People who carry keys also need to cut a thread, open a parcel, file a nail, pull a splinter, turn a small screw or lift a crown cap. They won't carry a pouch tool for it. We want a folding keychain multitool whose main tool is a real pair of scissors, squeezed by the whole hand, which open again by themselves. It also needs a small knife, a nail file, a screwdriver tip, tweezers, a cap lifter and a clip for keys.

It lives in a pocket with sweat, rain and coins, so no sharp edge may be exposed when it is folded, and nothing should open by accident. The scissors must cut right to their tips. Knife work is light.

The maker is a cutlery press shop. It has no fine-blanking press, and it assembles by hand with simple fixtures.

| Subject | Target or limit |
|---|---|
| Yearly volume | 200,000 |
| Works cost | at most US$8 |
| Folded length | at most 85 mm |
| Folded thickness | at most 12 mm |
| Mass | at most 50 g |
| Scissors, length of cut per stroke | at least 20 mm |
| Scissors, gap between open tips | at least 12 mm |
| Closing the empty scissors | at most 5 N at the handles' ends |
| Firm squeeze | 40 N at the middle of the grip |
| Knife, reach beyond its handle | at least 35 mm |
| Knife, cutting force | 30 N at mid-edge |
| Knife and file, life | 10,000 swings each |
| Clip | takes a ring or cord 5 mm thick; carries 50 N |
| Crown cap | 32 mm across the skirt; 100 N at the lifter |
| Screws to be turned | slotted, nominal slot 0.5 mm |
| Adjustable joints | T6 driver (ISO 10664), as on our service bench |

# The design

**Full-size scissors in 85 mm**

The scissors decide the layout. A 20 mm cut needs blades that reach about 30 mm past their rivet. Rigid scissors would then have at most 55 mm left behind the rivet, with the points bare in the pocket. If the scissors fold into a handle like a penknife tool, head and lever share the same 85 mm. The lever stays under 54 mm, or about 1.7 to one at the tips.

So I make the two handles the scissors' own levers and let them fold outward through 169° until they enclose the head. Unfolded, the short handle's end is 73 mm from the scissor rivet and the tip 31 mm, which gives 2.4 to one. Folded, the tool is 76.7 mm long.

The head fills the handles when they are folded, so knife and file must lie outside them. One on each face would need 7.2 mm either side of the middle, or 14.4 mm. I put both on the underside, the knife on the short handle and the file on the long one. On top the post heads then stand highest, and the thickness is 7.2 + 3.56 = 10.8 mm.

**Holding the squeeze, yet folding**

Each handle is a channel with two walls, pivoted on a blade's tang by a 3.1 mm post. A back spring presses on a flat of the tang, and its end butts on a shoulder. Squeezing drives the spring into the shoulder. Spreading the handles lifts it off the flat, and the handle folds.

With 40 N taken 30 mm behind the post, the shoulder works at 3.5 mm, so 40 × 30 / 3.5 gives about 345 N along the spring. The flat contact is 0.75 × 1.48 mm, which makes 310 MPa, against a yield near 1,400. The same force reaches the 2 mm rear rivet. If one shear plane takes it all, that is 110 MPa. Annealed 304 yields in shear near 120, so there is little in hand.

The tang's round stands 3.8 mm from the post and its flat 2.9 mm, so folding lifts the spring by 0.9 mm. A second flat lies 4° past the folded stop. The spring never quite settles on it, and keeps drawing the handles together.

**Opening the blades again**

A separate spring between the handles would end up on the outside of the folded tool. But the blades are two layers, and at each post only one layer is filled by the tang. In the other I put a rocker, whose finger pushes on the opposite blade just below the rivet. A second back spring beside the first drives it. One wide spring can't do both jobs, because the rocker must lift its spring during the cut while the tang's spring stays seated. A peg on the rocker, in a round opening of the tang, stops the blades at rest with the tips 14 mm apart.

At rest the edges cross 8 mm above the rivet, so a stroke cuts about 23 mm. The tips meet after 26.1° of closing. I expect the bent springs to meet and end the stroke at about 27.4°, so the tips cross by 31 mm × 1.3°, or 0.7 mm. Each blade is bowed 0.22° toward its mate to keep the edges touching.

**Springs that don't depend on the bends**

Each back spring is held by the rear rivet and bears on the channel's web with a foot 16 mm ahead of it. The foot is drawn 0.42 mm into the web, and this sets the preload. A formed channel varies by a good part of that, so post and rivet holes are drilled after forming, in a jig that locates on the feet's seat.

**Sheet, and springs for the small tools**

One 1.52 mm plate for frames and springs alike would be simpler to buy, but thickness and mass tell against it: two walls in the stack grow by 0.76 mm each, and 10.8 mm becomes 12.3 mm. The frames would also gain roughly their own 14 g. They are 0.76 mm sheet of 420 stainless, hardened and tempered.

The cost aim rules out separate springs for knife and file. Each frame's flange is slit to free a tapered finger that presses on the tool's heel. At the open stop, 30 N at mid-edge, 29 mm from the post, puts about 210 N on the finger's end, 4.15 mm from the post. The flat contact is 1.2 × 0.76 mm, which makes about 230 MPa. The slit ends in a 1.9 mm radius, because a tight corner there would start a crack.

The short frame's flange runs on into a guard over the knife's edge. The guard's bend must stop well behind the finger's root, which alone would leave the first 4 mm of the edge open from below. So a flat tongue carries the guard 4.5 mm further toward the heel. The guard's slope is unpierced, because a 4 mm hole there would bare the knife's point. The long frame ends in a hook with a lip for crown caps. A 1.3 mm wire hoop closes it. It is 13.4 mm long from its rear leg to its end, since 0.6 mm more would leave only 4.6 mm inside the hook for a 5 mm ring. Its legs stand in offset holes in the back springs, so opening twists the wire, and it needs no other spring or pin.

**Making it**

At 200,000 a year, press tools pay for all the flat pieces. Without fine blanking, the cams are blanked at a small die clearance and the pivot holes reamed. Scissor blades, rockers, back springs, knife and file are 420, hardened; the cutting edges are ground at 55 HRC. The frames are formed with inner radii of 1.15 mm, 1.5 times the sheet. The long frame keeps a tie across its hook until forming is done, and the tie is then broached out.

Rivets, posts and screws are cold headed in 304. The scale over the file is moulded in glass-filled nylon, and it also houses the tweezers. These are two strips of 301 spring steel, welded together. Stainless pieces are left uncoated.

To serve the cost, one blade is used twice, turned over, as is the rocker. Posts and screws are the same in both handles, and one washer serves three places.

**Putting it together**

The blades are riveted first. Springs, scale and gate go into the long handle, and springs into the short one. The head lies in a nest on its first rocker. A fixture holds the long springs aside while the long handle slides on; file, washer and post follow, then the screw. The second rocker, short handle, washers and knife go on likewise. The screws set the side play and are held by thread locker. The tweezers slide in last.

**Check against the brief**

- Folded length 76.7 of 85 mm, thickness 10.8 of 12 mm and mass about 41 of 50 g: met.
- Cut 23 mm for 20, tip gap 14 mm for 12, knife reach 40.6 mm for 35: met.
- Cutting right to the tips: to be tested. The 0.7 mm of crossing depends on where the bent springs meet.
- Closing force: I estimate 3 N with the blades' drag. To be tested, as is the unaided return.
- Squeeze of 40 N: to be tested. I estimate 1,275 MPa in the long blade spring's fillet, against a yield near 1,400, so there is little in hand, and repeated squeezes may crack it. The fillet must be wider.
- Knife at 30 N: to be tested; the stop's contact stress is low, but the 210 N also loads a finger already strained by its preload. Their joint stress has to be worked out first.
- 10,000 swings: missed. The fingers are the most strained part of the frames, at an estimated 1,400 MPa. That is about their steel's yield, so they must be bent in less, by an amount still to be worked out; the catches asked for below make up the lost hold.
- Clip: to be tested. About 8 mm is free beside the open gate. The hook's inside lies up to 19.22 mm from the gate's rear leg and the gate's end swings at 14.05 mm, which leaves 5.17 mm for a rigid 5 mm ring. That is little in hand, and the gate rests only 0.3 mm past the rounding of the lip's tip. The ring's way past the gate, the gate's rest on the lip, the 50 N and the cap's 100 N are to be tested.
- Screw slots: to be tested. A slot of nominal 0.5 mm is 0.56 to 0.70 mm wide under ISO 1207. The tip is 0.5 mm thick at its end and gains 0.18 mm per millimetre, so it enters the narrowest slot by only 0.3 mm.
- T6: met, from both sides of both pivots.
- Covered edges: met. The folded handles keep the scissors shut, each edge against the other blade. The guard's tongue begins 0.8 mm ahead of the knife's edge and reaches 0.4 mm past it sideways. The slot left between tongue and flange is 1.7 mm wide, too narrow for a fingertip. The slope covers the knife's point.
- Accidental opening: missed. I estimate only 0.7 N at the tip to free the shut knife or file, 1.3 N at the gate and 2.2 N at the folded handles. I gave up finger force for life. Knife and file each need a catch both shut and open, since a finger alone keeps the open knife from closing on a hand and the open file from folding at a nail. The folded handles need one when shut. Their form and force have to be worked out and tested, and they add to the cost. The gate needs a stiffer wire or a catch too.
- Works cost: not costed. Shared pieces, fingers cut from the frames and the one-piece gate serve it. The sum, catches included, is due before release.
- Sweat and rain: not shown. Uncoated 420 can pit in sweat; its passivation has to be settled and tested.
- Nail and splinter: to be tested, as is the hold of the tweezers' 0.3 mm nub in the pocket.

The knife still has no lock, which its open catch must supply. Side play depends on thread locker, whose hold is to be tested. The long springs have only 1.1 mm of steel beside the rivet hole, since the hook's neck has no room for more; the stress there has to be worked out.

I haven't yet put the catches, the firmer gate, the wider fillet and the fingers' smaller bend into the model that follows. All hold up its release.

design.py (build123d, millimetres) builds the pieces and their assembly, and ends with product, the parts list, where each made piece names the folder of its shop programs. Its other words: bodies: what moves as one, the first standing still; joins: how the copies of a body hold; joints: a tree, each at 0 in the pose drawn; after: joints that move first; holds_by: the pair that keeps a setting, or hand, or load; stops: copies that meet at the end of a range; followers: pushed along until they touch; order: each copy with the way it comes from, and how far; show: about six seconds of the product at work; comes_out: pulls right out; pushed: stays until it is moved on; bends: pressed aside as the other moves; in_place: wound, tied or threaded where it sits; limbs: a latch, tab or flap that bends as part of its piece; yearly: how many are made in a year; spec: the ratings, loads, sizes and flows of such a product.

FILE: design.py
"""Folding keychain multitool with spring scissors, unfolded and at rest."""
from math import acos, asin, atan2, cos, degrees, dist, hypot, radians, sin, tan

from build123d import *


# Head pieces are drawn about the scissor rivet, tips toward +Y. Handle pieces are drawn about
# their post, X toward the tail, Y away from the other handle. Z = 0 is the plane of the cut.
# The left-hand pieces lie turned over. An outline is a list of corners (x, y, radius).

# Layers, from stock sheet of 0.030, 0.036, 0.048 and 0.060 inch
SHEET, BEND_R = 0.76, 1.15
PLATE, BLADE_T = 1.52, 1.48  # rockers, springs and knife; blades after grinding
FILE_T, WASHER_T, WASHER_D = 1.21, 0.91, 6.5
PLAY = 0.02
INSIDE = 1.6  # half the channel's width
OUTSIDE = INSIDE + SHEET
CORNER = BEND_R + SHEET
TOOL_Z = OUTSIDE + WASHER_T + PLAY  # depth of knife and file
SEAT_Z = TOOL_Z + PLATE + WASHER_T + 2 * PLAY  # depth of the screws' heads
DEPTH = 7.2  # of the underside
FINGER_Z = OUTSIDE + BEND_R  # where the flanges' flats begin
FINGER_W, FLANGE_W = DEPTH - FINGER_Z, DEPTH - FINGER_Z - CORNER  # of those flats: at the fingers' roots, and beside the guard

POST_AT, SPLAY = (8.6, -15.1), 25
SPREAD, CUT, FOLD, TOOL_SWING, GATE_SWING = -5.5, 28, 169, 180, 41.6

# Fasteners
POST_D, POST_HOLE = 3.1, 3.175  # the holes are reamed 1/8 inch
POST_HEAD_D, POST_HEAD_H, POST_LEAD = 4, 1.2, 0.2
THREAD, PITCH, THREAD_DEPTH, SCREW_L, SCREW_HEAD_D = 2, 0.4, 4.5, 4, 5.2  # ISO M2
TAKE_UP = 0.45  # the posts bear in both walls and end short in washer and scale; the screws take up 0.22 of side play, and thread locker keeps them
NECK_D, NECK_L = 2.1, 0.6  # room in the post for the screw's thread run-out
T6_POINTS, T6_ROOTS, T6_DEPTH = 1.75, 1.27, 0.8  # ISO 10664 hexalobular recess T6
PIVOT_D, PIVOT_HOLE, PIVOT_SINK = 2.9, 3, 4.6
PIVOT_HEAD_D, RIVET_HEAD_D, HEAD_H = 5.5, 3.4, 0.6
RIVET_D, RIVET_HOLE = 2, 2.05
SHORT_RIVET, LONG_RIVET = (51.2, -1.4), (53.6, 5.6)


def turned(x, y, angle):
    return x * cos(radians(angle)) - y * sin(radians(angle)), x * sin(radians(angle)) + y * cos(radians(angle))


def moved(corners, to, angle):
    return [(to[0] + turned(x, y, angle)[0], to[1] + turned(x, y, angle)[1], r) for x, y, r in corners]


def at_post(corners):
    """Corners about the post, in the head's coordinates."""
    return moved(corners, POST_AT, SPLAY - 90)


def cam(crown, first, last):
    """A round of radius crown between two flats (distance, the angle that it faces)."""
    corners, ends = [], []
    for (flat, facing), way in ((first, 1), (last, -1)):
        lead = acos((flat - CAM_R) / (crown - CAM_R)) + radians(2)
        corners.append((*turned(flat, way * (crown - flat * cos(lead)) / sin(lead), facing), CAM_R))
        ends.append(facing + way * degrees(lead))
    return [corners[0], (*turned(crown / cos(radians(ends[1] - ends[0]) / 2), 0, sum(ends) / 2), crown), corners[1]]


def teardrop(a, b):
    """The corners of a window with two round ends (x, y, d)."""
    length, heading = dist(a[:2], b[:2]), degrees(atan2(b[1] - a[1], b[0] - a[0]))
    slope = tan(asin((b[2] - a[2]) / 2 / length))
    ends = [(-a[2] / 2, a[2] / 2), (length + b[2] / 2, b[2] / 2)]
    corners = [(x, side * (a[2] / 2 * hypot(1, slope) + x * slope), 0.97 * r) for side in (-1, 1) for x, r in ends[::-side]]
    return moved(corners, a, heading)


# Scissor blade and rocker
CAM_FLAT, CAM_R, TANG_CROWN, ROCKER_CROWN = 2.9, 0.6, 3.8, 4.3
SHUT_FLAT, PULL = 3.1, 4  # folded, the springs bear on flats that lie PULL degrees past the stop, and so draw the handles together
SHOULDER, SHOULDER_TOP = -1.6, -4.05
LEAD_IN, LEAD_ANGLE = 0.35, 20  # a bevel on the rocker's lobe keeps it from catching the blade's spring
LEAD_EDGE = [c[:2] for c in at_post([(SHOULDER, -CAM_FLAT, 0), (ROCKER_CROWN, -CAM_FLAT, 0)])]
TIP, EDGE_L, EDGE_ANGLE = (-7, 30.2), 25.5, 17.5
EDGE_HEEL = (TIP[0] + EDGE_L * sin(radians(EDGE_ANGLE)), TIP[1] - EDGE_L * cos(radians(EDGE_ANGLE)))
LAND, FACE_BEVEL, EDGE_BEVEL = 0.4, 11, 60
BOW, BOW_AT, BOW_L = 0.22, 13, 21  # from beside the rivet each blade is one long arc, bent BOW degrees further toward the other than it sits, so that the edges press all along
PLUNGE_Y = 4.8  # the bevel ends in a square step, with no rounded run-out
BLADE = [(*TIP, 0), (-8.9, 28, 4), (-9.3, 18.5, 60), (-4.9, -5.1, 0.8), (-2.4, -5.2, 4), (1, -6, 1), (-0.3, -8.6, 1), (2.2, -11.3, 10),
         *at_post([(SHOULDER, SHOULDER_TOP, 0.2), (SHOULDER, -CAM_FLAT, 0.2), *cam(TANG_CROWN, (CAM_FLAT, -90), (SHUT_FLAT, FOLD + PULL - 90))]),
         (10.4, -10.9, 10), (6.9, -0.6, 4), (*EDGE_HEEL, 2)]
OPENING, OPENING_D = (6.55, -10.4), 3.7
PEG_SWING = 19.8  # from one side of the opening to the other
PEG, PEG_D, PEG_H = (5.7, -10.7), 1.85, 0.9  # no narrower than a punch
ROCKER = [(2.6, -5.1, 1.3), (-0.9, -8.3, 0.7), (2.6, -8.7, 1),
          *at_post([(-2.9, -2.8, 5), *cam(ROCKER_CROWN, (CAM_FLAT, -90), (SHUT_FLAT, FOLD + PEG_SWING + PULL - 90))]),
          (8.6, -9.7, 2), (6.7, -7.9, 10)]

# Gate
WIRE_D, WIRE_R, GATE_HOLE = 1.3, 1.3, 1.5
GATE_Y, GATE_Z, GATE_LEGS, GATE_END = -3.2, 2.7, (51.4, 49.1), 64.8  # its end swings past a ring 5 thick in the hook
GATE_LEG_L, GATE_FREE = 2.6, 5  # the longer arm is bent GATE_FREE degrees further outward than it sits, 1.1 at its leg, which twists the hoop shut
GATE_HOLES = [(GATE_LEGS[0], GATE_Y, GATE_HOLE), (GATE_LEGS[1], GATE_Y + (GATE_HOLE - WIRE_D) / 2, GATE_HOLE)]

# Frames: the outer faces of web and flange, and the lines where their bends begin
WEB_FROM, WEB_TO, NOSE_TO = 23.2, 43.1, 71.1
RELIEF_TO = 44.2
SHORT_WEB, LONG_WEB, SHORT_FLANGE, LONG_FLANGE = -5.6, -4.8, 4.75, 4.3
SW, LW, SF, LF = SHORT_WEB + CORNER, LONG_WEB + CORNER, SHORT_FLANGE - CORNER, LONG_FLANGE - CORNER
FINGER_TIP, FINGER_ROOT = -2.2, 11.5
GUARD_FROM, SHORT_FLANGE_TO, LONG_FLANGE_TO = 18, 29.8, 33
LIP_TIP, LIP_Y = 63.8, GATE_Y - WIRE_D / 2 - PLAY  # stops the gate, and lifts a crown cap 32 across the skirt

# The flanges' flats with their tapered fingers, as (x, depth past the bend, radius)
FINGER_TIP_W = 1.6
SCOOP = [(3, 0, 8), (FINGER_ROOT + 0.8, 1.3, 1.9)]  # the slit ends in a wide round that reaches into the flat, so that the finger's root has no notch
FINGER = [(FINGER_ROOT - 2.5, FINGER_W, 4), (4, FINGER_TIP_W + 0.1, 8), (FINGER_TIP, FINGER_TIP_W, 0.4), (FINGER_TIP, 0, 0), *SCOOP]
SHORT_FINGER = [(GUARD_FROM, FLANGE_W, 0), (GUARD_FROM - 1.2, FLANGE_W, 0.6), (GUARD_FROM - 2.5, FINGER_W, 1), *FINGER]
LONG_FINGER = [(LONG_FLANGE_TO, FINGER_W, 1.5), *FINGER]

SHORT_END = (56.4, -1.2, 0.8)
SHORT_FRONT = [(-4.2, -4.1, 4.1), (3, -4.7, 15), (10, -4.2, 60), (20, -4.1, 8), (WEB_FROM, SW, 0)]
SHORT_TAIL = [(WEB_TO, SW, 0), (RELIEF_TO, SW, 0.5), (RELIEF_TO, -4.9, 0.4), (50, -4.9, 9), SHORT_END,
              (52, 1, 15), (42, 3.7, 9)]
SHORT_SIDE = [(32, 1.3, 40), (17, 0.8, 60), (6, 2.7, 20), (-4.2, 5.3, 4.1)]
SHORT_BACK = [(SHORT_FLANGE_TO + 1.2, SF, 0), (SHORT_FLANGE_TO, SF, 0)]
SHORT_SLIT = [(FINGER_ROOT, SF, 0), (FINGER_ROOT - 1.1, SF, 0.5), (FINGER_ROOT - 1.1, 3.9, 0.5), (-4.1, 4, 3.9)]
SHORT_HOLES = [(5.5, -1.1, 3), (10.1, -1.1, 2.1), (37.7, -0.7, 2.7), (41.7, 0.3, 3.4), (46.3, 0, 4)]
RAMP_TO, RAMP_ANGLE, GUARD_Z = 48.7, 24, OUTSIDE + PLAY  # the guard's end comes down on the wall, under the rivet
RAMP_AT = RAMP_TO - (DEPTH - SHEET - GUARD_Z) / tan(radians(RAMP_ANGLE))
# Ahead of its bend the guard runs on as a flat tongue, which covers the knife's edge up to the heel and stays clear of the finger
GUARD = [(GUARD_FROM, SF, 0), (GUARD_FROM, 2.3, 0.4), (13.5, 2.3, 0.5), (13.5, 0.7, 0.7), (24, -0.3, 30), (35, -3.5, 30), (45.5, -6.2, 10), (52.6, -3.7, 5), (55.6, -1.2, 0.8), (52, 1, 5), (44, 3.5, 20),
         (35, 4.8, 8), (31.3, 4.8, 1), (31, SF, 0.5), (SHORT_FLANGE_TO, SF, 0)]
GUARD_HOLES = [(31.5, 0, 2.4), (35.9, -0.1, 3.2)]  # none in the ramp, which covers the knife's point

LONG_FRONT = [(-4.1, -4.2, 4.1), (5, -4.9, 40), (19, -3.7, 12), (WEB_FROM, LW, 0)]
MOUTH = [(WEB_TO, -5, 0), (WEB_TO, -3.2, 0.5), (45.4, -3.2, 1), (50.3, 1.2, 14), (65.5, 8.3, 5.6), (71.3, 2, 5.1), (66.8, LIP_Y, 1.5),
         (LIP_TIP, LIP_Y, 0.7), (LIP_TIP, -5, 0)]
LONG_TAIL = [(NOSE_TO, LW, 0), (72.9, 3.5, 33), (71.9, 12.4, 4.5), (67, 14.8, 4.5), (55, 8, 35), (42, 4.9, 40)]
LONG_SIDE = [(31, 2.7, 60), (16, 1.3, 50), (5.5, 2.7, 20), (-4.1, 5.1, 4.1)]
LONG_BACK = [(LONG_FLANGE_TO + 1.3, 4.7, 1), (LONG_FLANGE_TO + 1.1, 1.9, 0.5), (LONG_FLANGE_TO, 1.9, 0.4), (LONG_FLANGE_TO, LF, 0)]
LONG_SLIT = [(FINGER_ROOT, LF, 0), (7, LF, 10), (-4.1, 4.3, 3.9)]
LONG_HOLES = [(5.8, -1.6, 3), (10.4, -2.4, 2.1), (31.7, -1.9, 2), (35.4, -1.2, 3), (40, 0, 3.7)]
KEY_HOLES = [(66.8, 10.7, 4.5), (69.4, 7.2, 2.1)]
FRONT_WINDOW, REAR_WINDOW = teardrop((45.2, 1.2, 2.8), (49.1, 3.1, 2.2)), teardrop((58.3, 7.5, 2.1), (62.2, 9.2, 2.9))

# Back springs: each is held by rivet and cam, and bears on the web with a foot SPAN ahead of the rivet. The foot is drawn PRELOAD into the web,
# which bends the tip by 1.2. It is chamfered to a narrow land, which clears the channel's bends
PRELOAD, SPAN, STEP_AT, ARM_ROOT = 0.42, 16, 22.4, 28
FOOT_L, FOOT_LAND, FOOT_BEVEL = 6, 0.4, 35


def floor(z):
    """Height of the channel's floor over the web's outer face, at z from the middle."""
    return CORNER - (BEND_R**2 - (z - INSIDE + BEND_R) ** 2) ** 0.5


def foot(web, rivet):
    """The line of the foot's land, between its roots."""
    return [(rivet[0] - SPAN + end * FOOT_L / 2, web + floor((PLATE + FOOT_LAND) / 2) - PRELOAD) for end in (-1, 1)]


def spring_arm(web, rivet, back):
    ((start, land), (end, _)), clear, tip = foot(web, rivet), web + floor(PLATE) + PLAY, SHOULDER + PLAY
    return [(8, -3.5, 20), (3.6, -CAM_FLAT, 8), (tip, -CAM_FLAT, 0.2), (tip, SHOULDER_TOP, 0.2), (6, -5.05, 40), (STEP_AT, back, 0.5), (STEP_AT, clear, clear - back - 0.6),
            (start, clear, 5), (start + 2.3, land, 1), (end - 2.3, land, 1), (end, clear, 2)]


SHORT_SPRING = [(15.5, -3.5, 15), *spring_arm(SHORT_WEB, SHORT_RIVET, -5.6), (RELIEF_TO, -3, 1.5), (RELIEF_TO, -5.8, 0.6), (49, -5.4, 12), SHORT_END,
                (50.4, 1.5, 1.5), (44, -0.8, 12), (37, -1.5, 40), (22.5, -1.65, 8)]
LONG_SPRING = [(15, -3.3, 12), *spring_arm(LONG_WEB, LONG_RIVET, -5.1),
               (RELIEF_TO + 0.4, LONG_WEB + floor(PLATE) + PLAY, 0.8), (RELIEF_TO + 0.4, -4.6, 0.4),
               (53.8, -4.6, 1.8), (52.3, 0.9, 3.5), (54.2, 3.2, 2),
               (57.1, 4.8, 1), (55.9, 8.6, 1), (51.6, 7.2, 1.5),  # the rivet's eye fills the frame's neck
               (45.5, -0.1, 4), (35, -0.8, 40), (21.5, -0.95, 8)]

FINGER_KNEE, FINGER_SET, FINGER_FREE = FINGER_ROOT - 1, 1, 4.2  # the fingers are bent FINGER_FREE degrees further than they sit
HEEL_FLAT, HEEL_CROWN, HEEL_SPINE = -0.31, 0.3, -4.75  # flats and crown are taken from the flange's inner face


def tool_heel(flange):
    """Shut and open, the finger bears on the outer corner of a flat, and so holds the tool against its stop."""
    flat, stop = flange - SHEET + HEEL_FLAT, PLAY - FINGER_TIP
    return [(3.5, flat - 0.3, 2), *cam(flange - SHEET + HEEL_CROWN, (flat, 88), (flat, 94 + TOOL_SWING)), (stop, 0.15 - flat, 0.2), (stop, HEEL_SPINE, 0.2)]


EDGE_Y, RICASSO = 1.9, 14
KNIFE_EDGE = [(44.8, -2.6, 0), (39, EDGE_Y, 14), (RICASSO + 0.3, EDGE_Y, 0)]
KNIFE_LAND, KNIFE_BEVEL, KNIFE_HONE = 0.3, 11, 35
KICK = SHORT_FLANGE - SHEET - 2 * PLAY  # shut, the kick lies on the flange, behind the finger
KNIFE = [*tool_heel(SHORT_FLANGE), (38, -5, 25), *KNIFE_EDGE[:2], (RICASSO, EDGE_Y, 0.5), (RICASSO - 0.4, KICK, 0.5),
         (FINGER_ROOT + 0.5, KICK, 0.5), (FINGER_ROOT - 1, 3, 2)]
KNIFE_NICK, KNIFE_HOLES = ((16, -2), (21, -2), 2), [(24.5, -2.5, 1.9), (27.3, -3, 1.3)]
FILE_EDGE, FILE_SPINE, FILE_TAPER, FILE_TIP = -0.2, -5.1, 41, 46
FILE = [*tool_heel(LONG_FLANGE), (12, FILE_SPINE, 20), (FILE_TAPER, FILE_SPINE, 5), (FILE_TIP, -3.9, 0.3), (FILE_TIP, -1.5, 0.3), (FILE_TAPER, FILE_EDGE, 5), (9.5, FILE_EDGE, 5)]
FILE_NICK = ((19, -2.7), (25.5, -2.7), 1.5)
DRIVER_T, DRIVER_ANGLE = 0.5, 10  # for screw slots 0.5 wide
TEETH_FROM, TEETH, TOOTH_PITCH, TOOTH_W, TOOTH_DEPTH, TOOTH_ANGLE = 13, 54, 0.5, 0.24, 0.1, 25  # two crossing rows of coined grooves

# Tweezers. The sprung leaf rises to a crown and turns in to its tip, so that the tips meet first; the crown snaps behind a nub in the scale
LEAF_T, LEAF_W, LEAF_R = 0.46, 2.2, 1.9
LEAF_TIP, LEAF_CROWN, LEAF_KNEE, LEAF_END = 13, 31, 40, 46
LEAF_RISE, LEAF_TOE, LEAF_FREE = 5, 1, 3.5  # out of the channel it stands LEAF_FREE degrees further open
CROWN_H = (LEAF_KNEE - LEAF_CROWN) * tan(radians(LEAF_RISE))
GRIP_AT, GRIP_ANGLE, GRIP_L, GRIP_H = 44.5, 70, 1, 1.8
LEAF_POINT = [(LEAF_TIP + 5, LEAF_W / 2, 5), (LEAF_TIP, 0.4, 0.15), (LEAF_TIP, -0.4, 0.15), (LEAF_TIP + 5, -LEAF_W / 2, 5)]

# Scale. A boss holds it FILE_GAP off the file's teeth
FILE_GAP, BOSS_D, DRAFT = 0.3, 6, 1
SCALE_Z, SCALE_TAIL_Z = TOOL_Z + FILE_T + FILE_GAP, 5.6
SCALE = [(-3.2, -3.3, 3.1), (6, -4.1, 20), (16.5, -4.1, 2), (19, -1.5, 3), (25.5, -1.5, 3), (28, -4.1, 2), (39, -4.1, 10), (GRIP_AT, -1.6, 1), (GRIP_AT, 1.5, 0.3),
         (49, 1.5, 1), (51, 3.8, 0.5), (50.4, 6.5, 0.5), (42, 4.5, 30), (34, 3.4, 20), (12, 3.4, 20), (-3.2, 3.1, 3.1)]
SCALE_TAIL = [(49.2, 3.2, 0.3), (53.6, 3.3, 4), (63, 9.6, 0.8), (62, 11.4, 0.8), (55, 8, 20), (48.6, 6.3, 0.5)]
SCALE_HOLES = [(0, 0, POST_D + 0.3), (*LONG_RIVET, RIVET_D + 0.2), (7.5, -1.4, 3), (12.2, -1.9, 2.4), (32, -1.9, 2.4), (36, -1.9, 2.4)]
SCALE_STEP, SCALE_ROUND = 3.2, 0.4
PARTING = Plane.XY.offset(-SCALE_Z)
RIB_W, RIB_Z, NUB_AT, NUB_H = 0.85, 3.05, 34.3, 0.3
CHANNEL_FROM, CHANNEL_Y = LEAF_TIP - 0.5, FILE_EDGE + PLAY + RIB_W
LEAF_Y, LEAF_Z = CHANNEL_Y + PLAY + LEAF_T, -SCALE_Z + PLAY + LEAF_W / 2  # of the welded faces
CHANNEL_TOP = LEAF_Y + CROWN_H + LEAF_T
# The ribs of the tweezers' channel flare at its mouth: the inner one, which stops the file, follows its taper, and the outer one runs on into the tail
RIBS = [(CHANNEL_FROM, CHANNEL_Y, 0.3), (FILE_TAPER, CHANNEL_Y, 4), (GRIP_AT - 0.2, -0.4, 0.2), (GRIP_AT - 0.4, -1, 0.2), (FILE_TAPER, CHANNEL_Y - RIB_W, 5),
        (CHANNEL_FROM - RIB_W, CHANNEL_Y - RIB_W, SCALE_ROUND), (CHANNEL_FROM - RIB_W, CHANNEL_TOP + RIB_W, SCALE_ROUND), (37, CHANNEL_TOP + RIB_W, 10), (50, 4.2, 0), (50, 3.15, 0),
        (NUB_AT + 2, CHANNEL_TOP, 1), (NUB_AT, CHANNEL_TOP - NUB_H, 1), (NUB_AT - 1.2, CHANNEL_TOP, 1), (CHANNEL_FROM, CHANNEL_TOP, 0.3)]


def outline(corners):
    with BuildSketch() as sketch:
        with BuildLine():
            FilletPolyline([c[:2] for c in corners], radius=[c[2] for c in corners], close=True)
        make_face()
    face = sketch.face()
    return face if face.normal_at().Z > 0 else -face


def pierced(corners, holes=(), slots=()):
    """An outline less its round holes (x, y, d) and slots (from, to, width)."""
    with BuildSketch() as sketch:
        add(outline(corners))
        for x, y, d in holes:
            with Locations((x, y)):
                Circle(d / 2, mode=Mode.SUBTRACT)
        for a, b, width in slots:
            SlotArc(Edge.make_line(a, b), width, mode=Mode.SUBTRACT)
    return sketch.sketch


def fold(start, end, line, way, top, bottom):
    """Two bends and the flat between them, from the line where they begin toward way, between two outer faces."""
    with BuildPart() as part:
        with BuildSketch(Plane.YZ.offset(start)):
            with Locations((line - way * CORNER, (top + bottom) / 2)):
                RectangleRounded(4 * CORNER, top - bottom, CORNER)
                RectangleRounded(4 * CORNER - 2 * SHEET, top - bottom - 2 * SHEET, BEND_R, mode=Mode.SUBTRACT)
            with Locations((line + way * CORNER, 0)):
                Rectangle(2 * CORNER, 4 * DEPTH, mode=Mode.INTERSECT)
        extrude(amount=end - start)
    return part.part


def finger(flange, corners):
    """The bend from the back wall and the flange's flat, which runs out into the leaf that presses on the heel of knife or file."""
    end = corners[0][0]
    face = [(FINGER_TIP, flange - (FINGER_KNEE - FINGER_TIP) * tan(radians(FINGER_SET))), (FINGER_KNEE, flange), (end, flange)]
    with BuildPart() as part:
        add(fold(FINGER_KNEE, end, flange - CORNER, 1, -INSIDE, -DEPTH))
        split(bisect_by=Plane.XY.offset(-FINGER_Z))
        with BuildSketch(Plane.XY.offset(-DEPTH)):
            Polygon(*[(x, y - SHEET) for x, y in face], *face[::-1], align=None)
        extrude(amount=FINGER_W)
        with BuildSketch(Plane.XZ):
            add(outline([(x, -FINGER_Z - depth, r) for x, depth, r in [(end, -CORNER, 0), *corners, (FINGER_ROOT, -CORNER, 0)]]))
        extrude(amount=-flange, mode=Mode.INTERSECT)
    return part.part

def bevel_plane(edge, z, angle):
    """The plane that rises from an edge (from, to) at height z toward its left."""
    along = (Vector(edge[1]) - Vector(edge[0])).normalized()
    return Plane((*edge[0], z), x_dir=along, z_dir=Vector(0, 0, 1).rotate(Axis((0, 0, 0), along), angle))

def make_short_frame():
    shared = [(0, 0, POST_HOLE), (*SHORT_RIVET, RIVET_HOLE)]
    with BuildPart() as frame:
        with BuildSketch(Plane.XY.offset(INSIDE)):  # show wall
            add(pierced(SHORT_TAIL + SHORT_SIDE + SHORT_FRONT, shared + SHORT_HOLES))
        with BuildSketch(Plane.XY.offset(-OUTSIDE)):  # back wall
            add(pierced(SHORT_TAIL + SHORT_BACK + SHORT_SLIT + SHORT_FRONT, shared))
        extrude(amount=SHEET)
        add(fold(WEB_FROM, WEB_TO, SW, -1, OUTSIDE, -OUTSIDE))
        add([finger(SHORT_FLANGE, SHORT_FINGER), fold(GUARD_FROM, SHORT_FLANGE_TO, SF, 1, -INSIDE, -DEPTH)])
        with BuildPart():  # edge guard
            with BuildSketch(Plane.XZ):
                with BuildLine():
                    FilletPolyline((0, SHEET - DEPTH), (RAMP_AT, SHEET - DEPTH), (RAMP_TO, -GUARD_Z), (RAMP_TO + 10, -GUARD_Z), radius=[BEND_R, CORNER])
                    offset(amount=SHEET, side=Side.RIGHT)
                make_face()
            extrude(amount=10, both=True)
            with BuildSketch():
                add(pierced(GUARD, [*GUARD_HOLES, (*SHORT_RIVET, RIVET_HOLE)]))
            extrude(amount=-DEPTH, mode=Mode.INTERSECT)
        mirror(about=Plane.XY, mode=Mode.REPLACE)
    return frame.part


def make_long_frame():
    shared = [(0, 0, POST_HOLE), (*LONG_RIVET, RIVET_HOLE), *KEY_HOLES]
    with BuildPart() as frame:
        with BuildSketch(Plane.XY.offset(INSIDE)):  # show wall
            add(pierced(LONG_TAIL + LONG_SIDE + LONG_FRONT, shared + LONG_HOLES))
            add([outline(FRONT_WINDOW), outline(REAR_WINDOW)], mode=Mode.SUBTRACT)
        with BuildSketch(Plane.XY.offset(-OUTSIDE)):  # back wall
            add(pierced(LONG_TAIL + LONG_BACK + LONG_SLIT + LONG_FRONT, shared))
            add(outline(REAR_WINDOW), mode=Mode.SUBTRACT)
        extrude(amount=SHEET)
        add(fold(WEB_FROM, NOSE_TO, LW, -1, OUTSIDE, -OUTSIDE))
        with BuildSketch():  # the carabiner's mouth and cap lip
            add(outline(MOUTH))
        extrude(amount=OUTSIDE, both=True, mode=Mode.SUBTRACT)
        add(finger(LONG_FLANGE, LONG_FINGER))
    return frame.part


def make_blade():
    with BuildPart() as blade:
        with BuildSketch():
            add(pierced(BLADE, [(*POST_AT, POST_HOLE), (*OPENING, OPENING_D)]))
        extrude(amount=BLADE_T)
        with Locations((0, 0, BLADE_T)):
            CounterSinkHole(PIVOT_HOLE / 2, PIVOT_SINK / 2, counter_sink_angle=90)
        with BuildPart(mode=Mode.SUBTRACT):  # the broad bevel, to its plunge line
            with Locations(bevel_plane((EDGE_HEEL, TIP), LAND, FACE_BEVEL)):
                Box(3 * EDGE_L, EDGE_L, PLATE, align=(Align.CENTER, Align.CENTER, Align.MIN))
            split(bisect_by=Plane.ZX.offset(PLUNGE_Y))
        with Locations(bevel_plane((EDGE_HEEL, TIP), 0, EDGE_BEVEL)):  # the cutting edge
            Box(EDGE_L + 1, 4, 2, align=(Align.MIN, Align.CENTER, Align.MIN), mode=Mode.SUBTRACT)
    return blade.part


def make_rocker():
    with BuildPart() as rocker:
        with BuildSketch():
            add(pierced(ROCKER, [(*POST_AT, POST_HOLE)]))
        extrude(amount=-PLATE)
        with Locations((*PEG, PEG_H / 2)):  # half-punched peg and its pit
            Cylinder(PEG_D / 2, PEG_H)
        with Locations((*PEG, PEG_H / 2 - PLATE)):
            Cylinder(PEG_D / 2, PEG_H, mode=Mode.SUBTRACT)
        with Locations(bevel_plane(LEAD_EDGE, -LEAD_IN, LEAD_ANGLE)):
            Box(dist(*LEAD_EDGE), 3, PLATE, align=(Align.MIN, Align.CENTER, Align.MIN), mode=Mode.SUBTRACT)
    return rocker.part


def back_spring(corners, holes, land):
    middle = Plane.XY.offset(PLATE / 2)
    with BuildPart() as spring:
        with BuildSketch(middle):
            add(pierced(corners, holes))
        extrude(amount=PLATE / 2)
        with Locations(bevel_plane(land, (PLATE + FOOT_LAND) / 2, FOOT_BEVEL)):
            Box(FOOT_L, 4, PLATE, align=(Align.MIN, Align.CENTER, Align.MIN), mode=Mode.SUBTRACT)
        mirror(about=middle)
    return spring.part


def make_short_spring():
    return back_spring(SHORT_SPRING, [(*SHORT_RIVET, RIVET_HOLE)], foot(SHORT_WEB, SHORT_RIVET))


def make_long_spring():
    return back_spring(LONG_SPRING, [(*LONG_RIVET, RIVET_HOLE), *GATE_HOLES], foot(LONG_WEB, LONG_RIVET))


def knife_edge():
    """The cutting edge, from beyond the tip to the plunge."""
    tip, belly, plunge = (Vector(c[:2]) for c in KNIFE_EDGE)
    return FilletPolyline(tip + (tip - belly).normalized() * 3, belly, plunge, radius=KNIFE_EDGE[1][2])


def make_knife():
    path = knife_edge()
    with BuildPart() as knife:
        with BuildSketch():
            add(pierced(KNIFE, [(0, 0, POST_HOLE), *KNIFE_HOLES], [KNIFE_NICK]))
        extrude(amount=PLATE)
        for z, angle, reach in ((KNIFE_LAND, KNIFE_BEVEL, 7), (0, KNIFE_HONE, 1)):
            with BuildSketch(Plane.YZ.offset(KNIFE_EDGE[-1][0])):
                slope = tan(radians(angle))
                Polygon((EDGE_Y + 1, z - slope), (EDGE_Y + 1, z + reach * slope), (EDGE_Y - reach, z + reach * slope), align=None)
            sweep(path=path, mode=Mode.SUBTRACT)
    return knife.part


def file_grooves(way):
    """One row of the file's double cut."""
    middle = (FILE_EDGE + FILE_SPINE) / 2
    with BuildPart() as row:
        with BuildSketch(*[Plane((TEETH_FROM + k * TOOTH_PITCH, middle, 0), x_dir=turned(1, 0, way * TOOTH_ANGLE), z_dir=turned(0, -1, way * TOOTH_ANGLE)) for k in range(TEETH)]):
            Polygon((-TOOTH_W / 2, 0), (TOOTH_W / 2, 0), (0, TOOTH_DEPTH), align=None)
        extrude(amount=FILE_EDGE - middle + 1, both=True)
    return row.part


def make_file():
    with BuildPart() as file:
        with BuildSketch():
            add(pierced(FILE, [(0, 0, POST_HOLE)], [FILE_NICK]))
        extrude(amount=FILE_T)
        split(bisect_by=bevel_plane(((FILE_TIP, FILE_SPINE), (FILE_TIP, FILE_EDGE)), FILE_T - DRIVER_T, -DRIVER_ANGLE))
        for way in (1, -1):
            add(file_grooves(way), mode=Mode.SUBTRACT)
    return file.part


def drafted(sketch, depth):
    """From the mould's parting face to a depth, with draft."""
    with BuildPart() as part:
        extrude(PARTING * sketch, amount=SCALE_Z - depth)
        draft(part.faces().filter_by(Plane.XY, reverse=True), PARTING, DRAFT if depth < SCALE_Z else -DRAFT)
    return part.part


def make_scale():
    with BuildPart() as part:
        add(drafted(outline(SCALE), DEPTH))
        fillet(part.faces().sort_by(Axis.Z)[0].edges(), SCALE_ROUND)
        with Locations((SCALE_STEP, 0, -SEAT_Z)):  # seat of the screw's head
            Box(10, 10, 2, align=(Align.MAX, Align.CENTER, Align.MAX), mode=Mode.SUBTRACT)
        add([drafted(outline(SCALE_TAIL), SCALE_TAIL_Z), drafted(outline(SCALE_TAIL), OUTSIDE), drafted(outline(RIBS), RIB_Z)])
        with BuildSketch(PARTING):
            Circle(BOSS_D / 2)
        extrude(amount=FILE_GAP - PLAY)
        with BuildSketch():
            for x, y, d in SCALE_HOLES:
                with Locations((x, y)):
                    Circle(d / 2)
        extrude(amount=-DEPTH, mode=Mode.SUBTRACT)
    return part.part


def leaf_blank(end, head=0):
    """A leaf seen from the side. Its end may widen to a head, which stops on the scale."""
    low = -LEAF_W / 2 - head
    return [*LEAF_POINT, *([(GRIP_AT + PLAY, -LEAF_W / 2, 0.25), (GRIP_AT + PLAY, low, 0.3)] if head else []), (end, low, 0.3), (end, LEAF_W / 2, 0.3)]


def leaf(points, side, blank):
    """A strip on edge along points."""
    with BuildPart() as part:
        with BuildSketch():
            with BuildLine():
                FilletPolyline(points, radius=LEAF_R + LEAF_T)
                offset(amount=LEAF_T, side=side)
            make_face()
        extrude(amount=LEAF_W + GRIP_H, both=True)
        with BuildSketch(Plane.XZ):
            add(outline(blank))
        extrude(amount=5, both=True, mode=Mode.INTERSECT)
    return part.part


def make_grip_leaf():
    reach = (LEAF_R + LEAF_T) * tan(radians(GRIP_ANGLE / 2))
    knee = Vector(LEAF_END + reach, 0)
    return leaf([(LEAF_TIP, 0), knee, knee + Vector(turned(reach + GRIP_L, 0, -GRIP_ANGLE))], Side.RIGHT, leaf_blank(LEAF_END + 5, GRIP_H))


def make_sprung_leaf():
    tip = (LEAF_TIP, CROWN_H - (LEAF_CROWN - LEAF_TIP) * tan(radians(LEAF_TOE)))
    return leaf([tip, (LEAF_CROWN, CROWN_H), (LEAF_KNEE, 0), (LEAF_END, 0)], Side.LEFT, leaf_blank(LEAF_END))


def make_gate():
    """A hoop whose legs stand in offset holes, so that opening it twists the wire."""
    upper, lower = GATE_LEGS
    with BuildPart() as gate:
        with BuildLine(Plane.XZ) as path:
            FilletPolyline((upper, GATE_Z - GATE_LEG_L), (upper, GATE_Z), (GATE_END, GATE_Z), (GATE_END, -GATE_Z), (lower, -GATE_Z), (lower, GATE_LEG_L - GATE_Z), radius=WIRE_R)
        with BuildSketch(Plane((upper, 0, GATE_Z - GATE_LEG_L))):
            Circle(WIRE_D / 2)
        sweep(path=path.line)
    return gate.part


def make_washer():
    with BuildPart() as washer:
        with BuildSketch():
            Circle(WASHER_D / 2)
            Circle(POST_HOLE / 2, mode=Mode.SUBTRACT)
        extrude(amount=WASHER_T)
    return washer.part


def revolved(corners):
    with BuildPart() as part:
        with BuildSketch(Plane.XZ):
            add(outline(corners))
        revolve(axis=Axis.Z)
    return part.part


def rivet_head(d):
    return [(d / 2, 0, 0), (d / 2, HEAD_H - 0.12, 0.4), (0.5, HEAD_H, 3), (0, HEAD_H, 0)]


def button_head(d, h):
    return [(d / 2, 0, 0), (d / 2, 0.3, 0.3), (d / 2 - 0.55, h, 0.7), (0, h, 0)]


PIVOT_CONE, POST_L, SCREW_HEAD_H = (PIVOT_SINK - PIVOT_D) / 2, OUTSIDE + SEAT_Z - TAKE_UP, DEPTH - SEAT_Z
PIVOT_HEAD = [(PIVOT_D / 2, -PIVOT_CONE, 0), (PIVOT_SINK / 2, 0, 0), *rivet_head(PIVOT_HEAD_D)]
RIVET_HEAD = [(RIVET_D / 2, 0, 0), *rivet_head(RIVET_HEAD_D)]
POST = [(0, -POST_L, 0), (POST_D / 2 - POST_LEAD, -POST_L, 0), (POST_D / 2, POST_LEAD - POST_L, 0), (POST_D / 2, 0, 0), *button_head(POST_HEAD_D, POST_HEAD_H)]


def recess():
    with BuildSketch() as t6:
        Circle(T6_POINTS / 2)
        with PolarLocations(T6_ROOTS / 2 + 0.3, 6):
            Circle(0.3, mode=Mode.SUBTRACT)
        fillet(t6.vertices(), 0.12)
    return t6.face()


def make_scissor_rivet():
    """Its tail is upset into the lower blade's countersink, until the blades bear on each other without play."""
    grip = 2 * BLADE_T
    return revolved([(0, -grip, 0), (PIVOT_SINK / 2, -grip, 0), (PIVOT_D / 2, PIVOT_CONE - grip, 0), *PIVOT_HEAD])


def rear_rivet(grip):
    # Setting it draws the walls' tails 0.08 each onto the springs; they are drawn straight
    tail = [(r, -grip - z, radius) for r, z, radius in rivet_head(RIVET_HEAD_D)[::-1]]
    return revolved([*tail, (RIVET_D / 2, -grip, 0), *RIVET_HEAD])


def make_short_rivet():
    """Its tail is spun to a dome on the guard."""
    return rear_rivet(OUTSIDE + GUARD_Z + SHEET)


def make_long_rivet():
    """Its head lies on the scale, and its tail is spun to the same dome on the steel."""
    return rear_rivet(OUTSIDE + SCALE_TAIL_Z)


def make_post():
    with BuildPart() as post:
        add(revolved(POST))
        with BuildSketch(Plane.XY.offset(POST_HEAD_H)):
            add(recess())
        extrude(amount=-T6_DEPTH, mode=Mode.SUBTRACT)
        with Locations(Plane.XY.offset(-POST_L).reverse()):
            CounterBoreHole(THREAD / 2, NECK_D / 2, NECK_L, THREAD_DEPTH)
            Hole((THREAD - PITCH) / 2, THREAD_DEPTH + 1)
    return post.part


def make_screw():
    with BuildPart() as screw:
        add(revolved([(0, -SCREW_L, 0), (THREAD / 2, -SCREW_L, 0), (THREAD / 2, 0, 0), *button_head(SCREW_HEAD_D, SCREW_HEAD_H)]))
        with BuildSketch(Plane.XY.offset(SCREW_HEAD_H)):
            add(recess())
        extrude(amount=-T6_DEPTH, mode=Mode.SUBTRACT)
    return screw.part


OVER = Rot(0, 180, 0)
HEAD = Pos(0, 0, DEPTH)
LONG = HEAD * Pos(*POST_AT) * Rot(0, 0, SPLAY - 90)
SHORT = HEAD * OVER * Pos(*POST_AT) * Rot(0, 0, SPLAY - 90)

if __name__ == "__main__":
    blade, rocker, short_spring, long_spring = make_blade(), make_rocker(), make_short_spring(), make_long_spring()
    post, screw, washer = make_post(), make_screw(), make_washer()
    assembly = Compound(children=[
        LONG * make_long_frame(),  # Long frame-1
        SHORT * make_short_frame(),  # Short frame-1
        HEAD * blade,  # Blade-1
        HEAD * OVER * blade,  # Blade-2
        HEAD * Pos(0, 0, BLADE_T) * make_scissor_rivet(),  # Scissor rivet-1
        HEAD * rocker,  # Rocker-1
        HEAD * OVER * rocker,  # Rocker-2
        *[LONG * Pos(0, 0, z) * long_spring for z in (0, -PLATE)],  # Long spring
        *[SHORT * Pos(0, 0, z) * short_spring for z in (0, -PLATE)],  # Short spring
        LONG * Pos(*LONG_RIVET, -SCALE_TAIL_Z) * OVER * make_long_rivet(),  # Long rivet-1
        SHORT * Pos(*SHORT_RIVET, -OUTSIDE) * OVER * make_short_rivet(),  # Short rivet-1
        LONG * Pos(0, 0, OUTSIDE) * post,  # Post-1
        SHORT * Pos(0, 0, -OUTSIDE) * OVER * post,  # Post-2
        LONG * Pos(0, 0, -SEAT_Z) * OVER * screw,  # Screw-1
        SHORT * Pos(0, 0, SEAT_Z) * screw,  # Screw-2
        LONG * Pos(0, 0, -OUTSIDE - WASHER_T) * washer,  # Washer-1
        SHORT * Pos(0, 0, OUTSIDE) * washer,  # Washer-2
        SHORT * Pos(0, 0, SEAT_Z - WASHER_T) * washer,  # Washer-3
        SHORT * Pos(0, 0, TOOL_Z) * make_knife(),  # Knife-1
        LONG * Pos(0, 0, -TOOL_Z - FILE_T) * make_file(),  # File-1
        LONG * make_scale(),  # Scale-1
        LONG * Pos(0, LEAF_Y, LEAF_Z) * make_grip_leaf(),  # Grip leaf-1
        LONG * Pos(0, LEAF_Y, LEAF_Z) * make_sprung_leaf(),  # Sprung leaf-1
        LONG * Pos(0, GATE_Y, 0) * make_gate(),  # Gate-1
    ])


def at(place, x, y, z=0):
    return list((place * Pos(x, y, z)).position)


def way(place, x, y):
    return [a - b for a, b in zip(at(place, x, y), at(place, 0, 0))]


def made(folder, material, finish="stainless steel", **more):
    return {"folder": folder, "material": material, "finish": finish, **more}


def arm(name, copy, place, z, axis, crown):
    return {"name": name, "of": copy, "box": [[SHOULDER - 1, -7, -1], [ARM_ROOT, 0, PLATE + 1]], "at": at(place, ARM_ROOT, -CAM_FLAT, z + PLATE / 2), "axis": axis,
            "range": [0, round(degrees((crown - CAM_FLAT) / ARM_ROOT) + 0.1, 1)]}


def tool_spring(name, copy, place, flange, side):
    z = sorted((side * (FINGER_Z - 0.1), side * (FINGER_Z + FINGER_W + 0.1)))
    return {"name": name, "of": copy, "box": [[FINGER_TIP - 1, flange - SHEET - 0.4, z[0]], [FINGER_ROOT, flange + 0.1, z[1]]],
            "at": at(place, FINGER_ROOT, flange - SHEET / 2, sum(z) / 2), "axis": [0, 0, side], "range": [0, 2.5]}


UP, DOWN = [0, 0, 1], [0, 0, -1]
BLADE_STEEL, SOFT_STEEL, SPRING_STEEL = "stainless steel 420", "stainless steel 304", "stainless spring steel 301"
FOLDED = {"cut": CUT, "long fold": FOLD, "short fold": FOLD}

product = {
    "name": "Folding keychain multitool with spring scissors",
    "yearly": 200000,
    "pieces": {
        "Long frame": made("long_frame", BLADE_STEEL),
        "Short frame": made("short_frame", BLADE_STEEL),
        "Blade": made("blade", BLADE_STEEL),
        "Rocker": made("rocker", BLADE_STEEL),
        "Long spring": made("long_spring", BLADE_STEEL),
        "Short spring": made("short_spring", BLADE_STEEL),
        "Knife": made("knife", BLADE_STEEL),
        "File": made("file", BLADE_STEEL),
        "Scissor rivet": made("scissor_rivet", SOFT_STEEL, set=True),
        "Long rivet": made("long_rivet", SOFT_STEEL, set=True),
        "Short rivet": made("short_rivet", SOFT_STEEL, set=True),
        "Post": made("post", SOFT_STEEL, threads=[{"male": False, "d": THREAD, "pitch": PITCH, "from": [0, 0, NECK_L - POST_L], "to": [0, 0, THREAD_DEPTH - POST_L]}]),
        "Screw": made("screw", SOFT_STEEL, threads=[{"male": True, "d": THREAD, "pitch": PITCH, "from": [0, 0, -PITCH], "to": [0, 0, -SCREW_L]}]),
        "Washer": made("washer", SOFT_STEEL),
        "Scale": made("scale", "PA6-GF30", "black plastic"),
        "Grip leaf": made("grip_leaf", SPRING_STEEL),
        "Sprung leaf": made("sprung_leaf", SPRING_STEEL, flexible=True),
        "Gate": made("gate", SPRING_STEEL, flexible=True),
    },
    "bodies": {
        "long handle": ["Long frame-1"],
        "upper blade": ["Blade-1"],
        "lower blade": ["Blade-2", "Scissor rivet-1"],
        "short handle": ["Short frame-1", "Short spring-1", "Short spring-2", "Short rivet-1", "Post-2", "Screw-2", "Washer-2", "Washer-3"],
        "long rocker": ["Rocker-1"],
        "short rocker": ["Rocker-2"],
        "knife": ["Knife-1"],
        "file": ["File-1"],
        "tweezers": ["Grip leaf-1", "Sprung leaf-1"],
        "gate": ["Gate-1"],
    },
    "joins": [
        ["Scissor rivet-1", "Blade-2", "stake"],
        ["Short rivet-1", "Short frame-1", "stake"],
        ["Long rivet-1", "Long frame-1", "stake"],
        ["Screw-1", "Post-1", "glue"],  # thread locker
        ["Screw-2", "Post-2", "glue"],  # thread locker
        ["Sprung leaf-1", "Grip leaf-1", "weld"],  # two laser spots behind the knee
    ],
    "joints": [
        {"name": "long fold", "type": "hinge", "on": "long handle", "moves": "upper blade", "at": at(LONG, 0, 0), "axis": DOWN, "range": [0, FOLD],
         "after": {"cut": CUT, "short fold": FOLD}, "holds_by": ["Long spring-1", "Blade-1"]},
        {"name": "cut", "type": "hinge", "on": "upper blade", "moves": "lower blade", "at": at(HEAD, 0, 0), "axis": UP, "range": [SPREAD, CUT]},
        {"name": "short fold", "type": "hinge", "on": "lower blade", "moves": "short handle", "at": at(SHORT, 0, 0), "axis": DOWN, "range": [0, FOLD],
         "after": {"cut": CUT, "long fold": FOLD}, "holds_by": ["Short spring-1", "Blade-2"]},
        {"name": "long rocker", "type": "hinge", "on": "upper blade", "moves": "long rocker", "at": at(LONG, 0, 0), "axis": DOWN, "range": [0, PEG_SWING]},
        {"name": "short rocker", "type": "hinge", "on": "lower blade", "moves": "short rocker", "at": at(SHORT, 0, 0), "axis": UP, "range": [0, PEG_SWING]},
        {"name": "knife", "type": "hinge", "on": "short handle", "moves": "knife", "at": at(SHORT, 0, 0), "axis": UP, "range": [0, TOOL_SWING],
         "after": FOLDED, "holds_by": ["Short frame-1", "Knife-1"]},
        {"name": "file", "type": "hinge", "on": "long handle", "moves": "file", "at": at(LONG, 0, 0), "axis": DOWN, "range": [0, TOOL_SWING],
         "after": FOLDED, "holds_by": ["Long frame-1", "File-1"]},
        {"name": "gate", "type": "hinge", "on": "long handle", "moves": "gate", "at": at(LONG, GATE_LEGS[0], GATE_Y), "axis": UP, "range": [0, GATE_SWING], "holds_by": ["Gate-1", "Long spring-2"]},
        {"name": "tweezers", "type": "slide", "on": "long handle", "moves": "tweezers", "at": at(LONG, LEAF_END, LEAF_Y, LEAF_Z), "axis": way(LONG, 1, 0),
         "range": [0, 33], "comes_out": True, "holds_by": ["Sprung leaf-1", "Scale-1"]},
    ],
    "limbs": [
        arm("long blade spring", "Long spring-1", LONG, 0, UP, TANG_CROWN), arm("long rocker spring", "Long spring-2", LONG, -PLATE, UP, ROCKER_CROWN),
        arm("short blade spring", "Short spring-1", SHORT, 0, DOWN, TANG_CROWN), arm("short rocker spring", "Short spring-2", SHORT, -PLATE, DOWN, ROCKER_CROWN),
        tool_spring("knife spring", "Short frame-1", SHORT, SHORT_FLANGE, 1), tool_spring("file spring", "Long frame-1", LONG, LONG_FLANGE, -1),
    ],
    "followers": [
        {"joint": "long rocker", "between": ["Rocker-1", "Blade-2"], "pushed": True},
        {"joint": "short rocker", "between": ["Rocker-2", "Blade-1"], "pushed": True},
        {"joint": "long blade spring", "between": ["long blade spring", "Blade-1"], "toward": -1},
        {"joint": "long rocker spring", "between": ["long rocker spring", "Rocker-1"], "toward": -1},
        {"joint": "short blade spring", "between": ["short blade spring", "Blade-2"], "toward": -1},
        {"joint": "short rocker spring", "between": ["short rocker spring", "Rocker-2"], "toward": -1},
        {"joint": "knife spring", "between": ["knife spring", "Knife-1"], "toward": -1},
        {"joint": "file spring", "between": ["file spring", "File-1"], "toward": -1},
    ],
    "bends": [["Gate-1", "Long spring-2"], ["Sprung leaf-1", "Scale-1"]],
    "stops": [
        {"joint": "long fold", "at": 0, "between": ["long blade spring", "Blade-1"]},
        {"joint": "short fold", "at": 0, "between": ["short blade spring", "Blade-2"]},
        {"joint": "long fold", "at": FOLD, "between": ["Long frame-1", "Short frame-1"]},
        {"joint": "short fold", "at": FOLD, "between": ["Long frame-1", "Short frame-1"]},
        {"joint": "cut", "at": SPREAD, "between": ["Rocker-1", "Blade-1"]},
        *[{"joint": "long rocker", "at": end, "between": ["Rocker-1", "Blade-1"]} for end in (0, PEG_SWING)],
        *[{"joint": "short rocker", "at": end, "between": ["Rocker-2", "Blade-2"]} for end in (0, PEG_SWING)],
        {"joint": "cut", "at": CUT, "between": ["long rocker spring", "short blade spring"]},
        {"joint": "knife", "at": 0, "between": ["Knife-1", "Short frame-1"]},
        {"joint": "knife", "at": TOOL_SWING, "between": ["Knife-1", "knife spring"]},
        {"joint": "file", "at": 0, "between": ["File-1", "Scale-1"]},
        {"joint": "file", "at": TOOL_SWING, "between": ["File-1", "file spring"]},
        {"joint": "gate", "at": 0, "between": ["Gate-1", "Long frame-1"]},
        {"joint": "gate", "at": GATE_SWING, "between": ["Gate-1", "Long frame-1"]},
        {"joint": "tweezers", "at": 0, "between": ["Grip leaf-1", "Scale-1"]},
    ],
    "order": [
        {"group": "blades", "steps": [
            {"put": ["Blade-2"]},
            {"put": ["Blade-1"], "from": UP, "travel": 6},
            {"put": ["Scissor rivet-1"], "from": UP, "travel": 8}]},
        {"group": "long handle", "steps": [
            {"put": ["Long frame-1"]},
            {"put": ["Long spring-1"], "from": way(LONG, 0, 1), "travel": 25},
            {"put": ["Long spring-2"], "from": way(LONG, 0, 1), "travel": 25},
            {"put": ["Scale-1"], "from": DOWN, "travel": 10},
            {"put": ["Long rivet-1"], "from": DOWN, "travel": 12},
            {"put": ["Gate-1"], "in_place": "opened"}]},  # its legs are sprung into their holes
        {"put": ["Rocker-1"]},  # it lies in the nest, peg up, and the head stays there until both handles are on
        {"put": ["@blades"], "from": UP, "travel": 6},
        {"put": ["@long handle"], "from": way(LONG, 1, -0.3), "travel": 15},  # a fixture holds the springs aside, and a pointed pin leads the post in
        {"put": ["File-1"], "from": way(LONG, 0, -1), "travel": 10},  # pushed in against its finger until the holes line up
        {"put": ["Washer-1"], "from": way(LONG, 0, -1), "travel": 10},
        {"put": ["Post-1"], "from": UP, "travel": 12},
        {"put": ["Screw-1"], "from": DOWN, "travel": 6},
        {"put": ["Rocker-2"], "from": UP, "travel": 6},
        {"group": "short handle", "steps": [
            {"put": ["Short frame-1"]},
            {"put": ["Short spring-1"], "from": way(SHORT, 0, 1), "travel": 15},
            {"put": ["Short spring-2"], "from": way(SHORT, 0, 1), "travel": 15},
            {"put": ["Short rivet-1"], "from": UP, "travel": 10}]},
        {"put": ["@short handle"], "from": way(SHORT, 1, -0.3), "travel": 12},  # a fixture holds the springs aside, and a pointed pin leads the post in
        {"put": ["Washer-2"], "from": DOWN, "travel": 8},
        {"put": ["Knife-1"], "from": way(SHORT, 0, -1), "travel": 10},
        {"put": ["Washer-3"], "from": DOWN, "travel": 6},
        {"put": ["Post-2"], "from": UP, "travel": 12},
        {"put": ["Screw-2"], "from": DOWN, "travel": 6},
        {"group": "tweezers", "steps": [{"put": ["Grip leaf-1"]}, {"put": ["Sprung leaf-1"], "from": way(LONG, 0, 1), "travel": 5}]},
        {"put": ["@tweezers"], "from": way(LONG, 1, 0), "travel": 60},
    ],
    "spec": {"grams": 41, "loads": [
        {"joint": "cut", "newtons": 40},
        {"joint": "knife", "newtons": 30},
        {"on": "Long frame-1", "newtons": 50, "way": way(LONG, 1, 0), "at": at(LONG, 70, 3, INSIDE + SHEET / 2)},  # keys
        {"on": "Long frame-1", "newtons": 100, "way": way(LONG, 0, -1), "at": at(LONG, LIP_TIP + 0.7, LONG_WEB + SHEET)}]},  # a crown cap
    "show": [
        {"move": {"cut": CUT}, "seconds": 0.5},
        {"move": {"cut": 0}, "seconds": 0.4},
        {"move": {"cut": CUT}, "seconds": 0.5},
        {"move": {"cut": 0}, "seconds": 0.4},
        {"move": FOLDED, "seconds": 1.4},
        {"move": {"knife": TOOL_SWING, "gate": GATE_SWING}, "seconds": 0.9},
        {"move": {"knife": 0, "gate": 0}, "seconds": 0.7},
        {"move": {"file": TOOL_SWING}, "seconds": 0.7},
        {"move": {"file": 0}, "seconds": 0.6},
        {"move": {"cut": 0, "long fold": 0, "short fold": 0}, "seconds": 1.2},
    ],
}
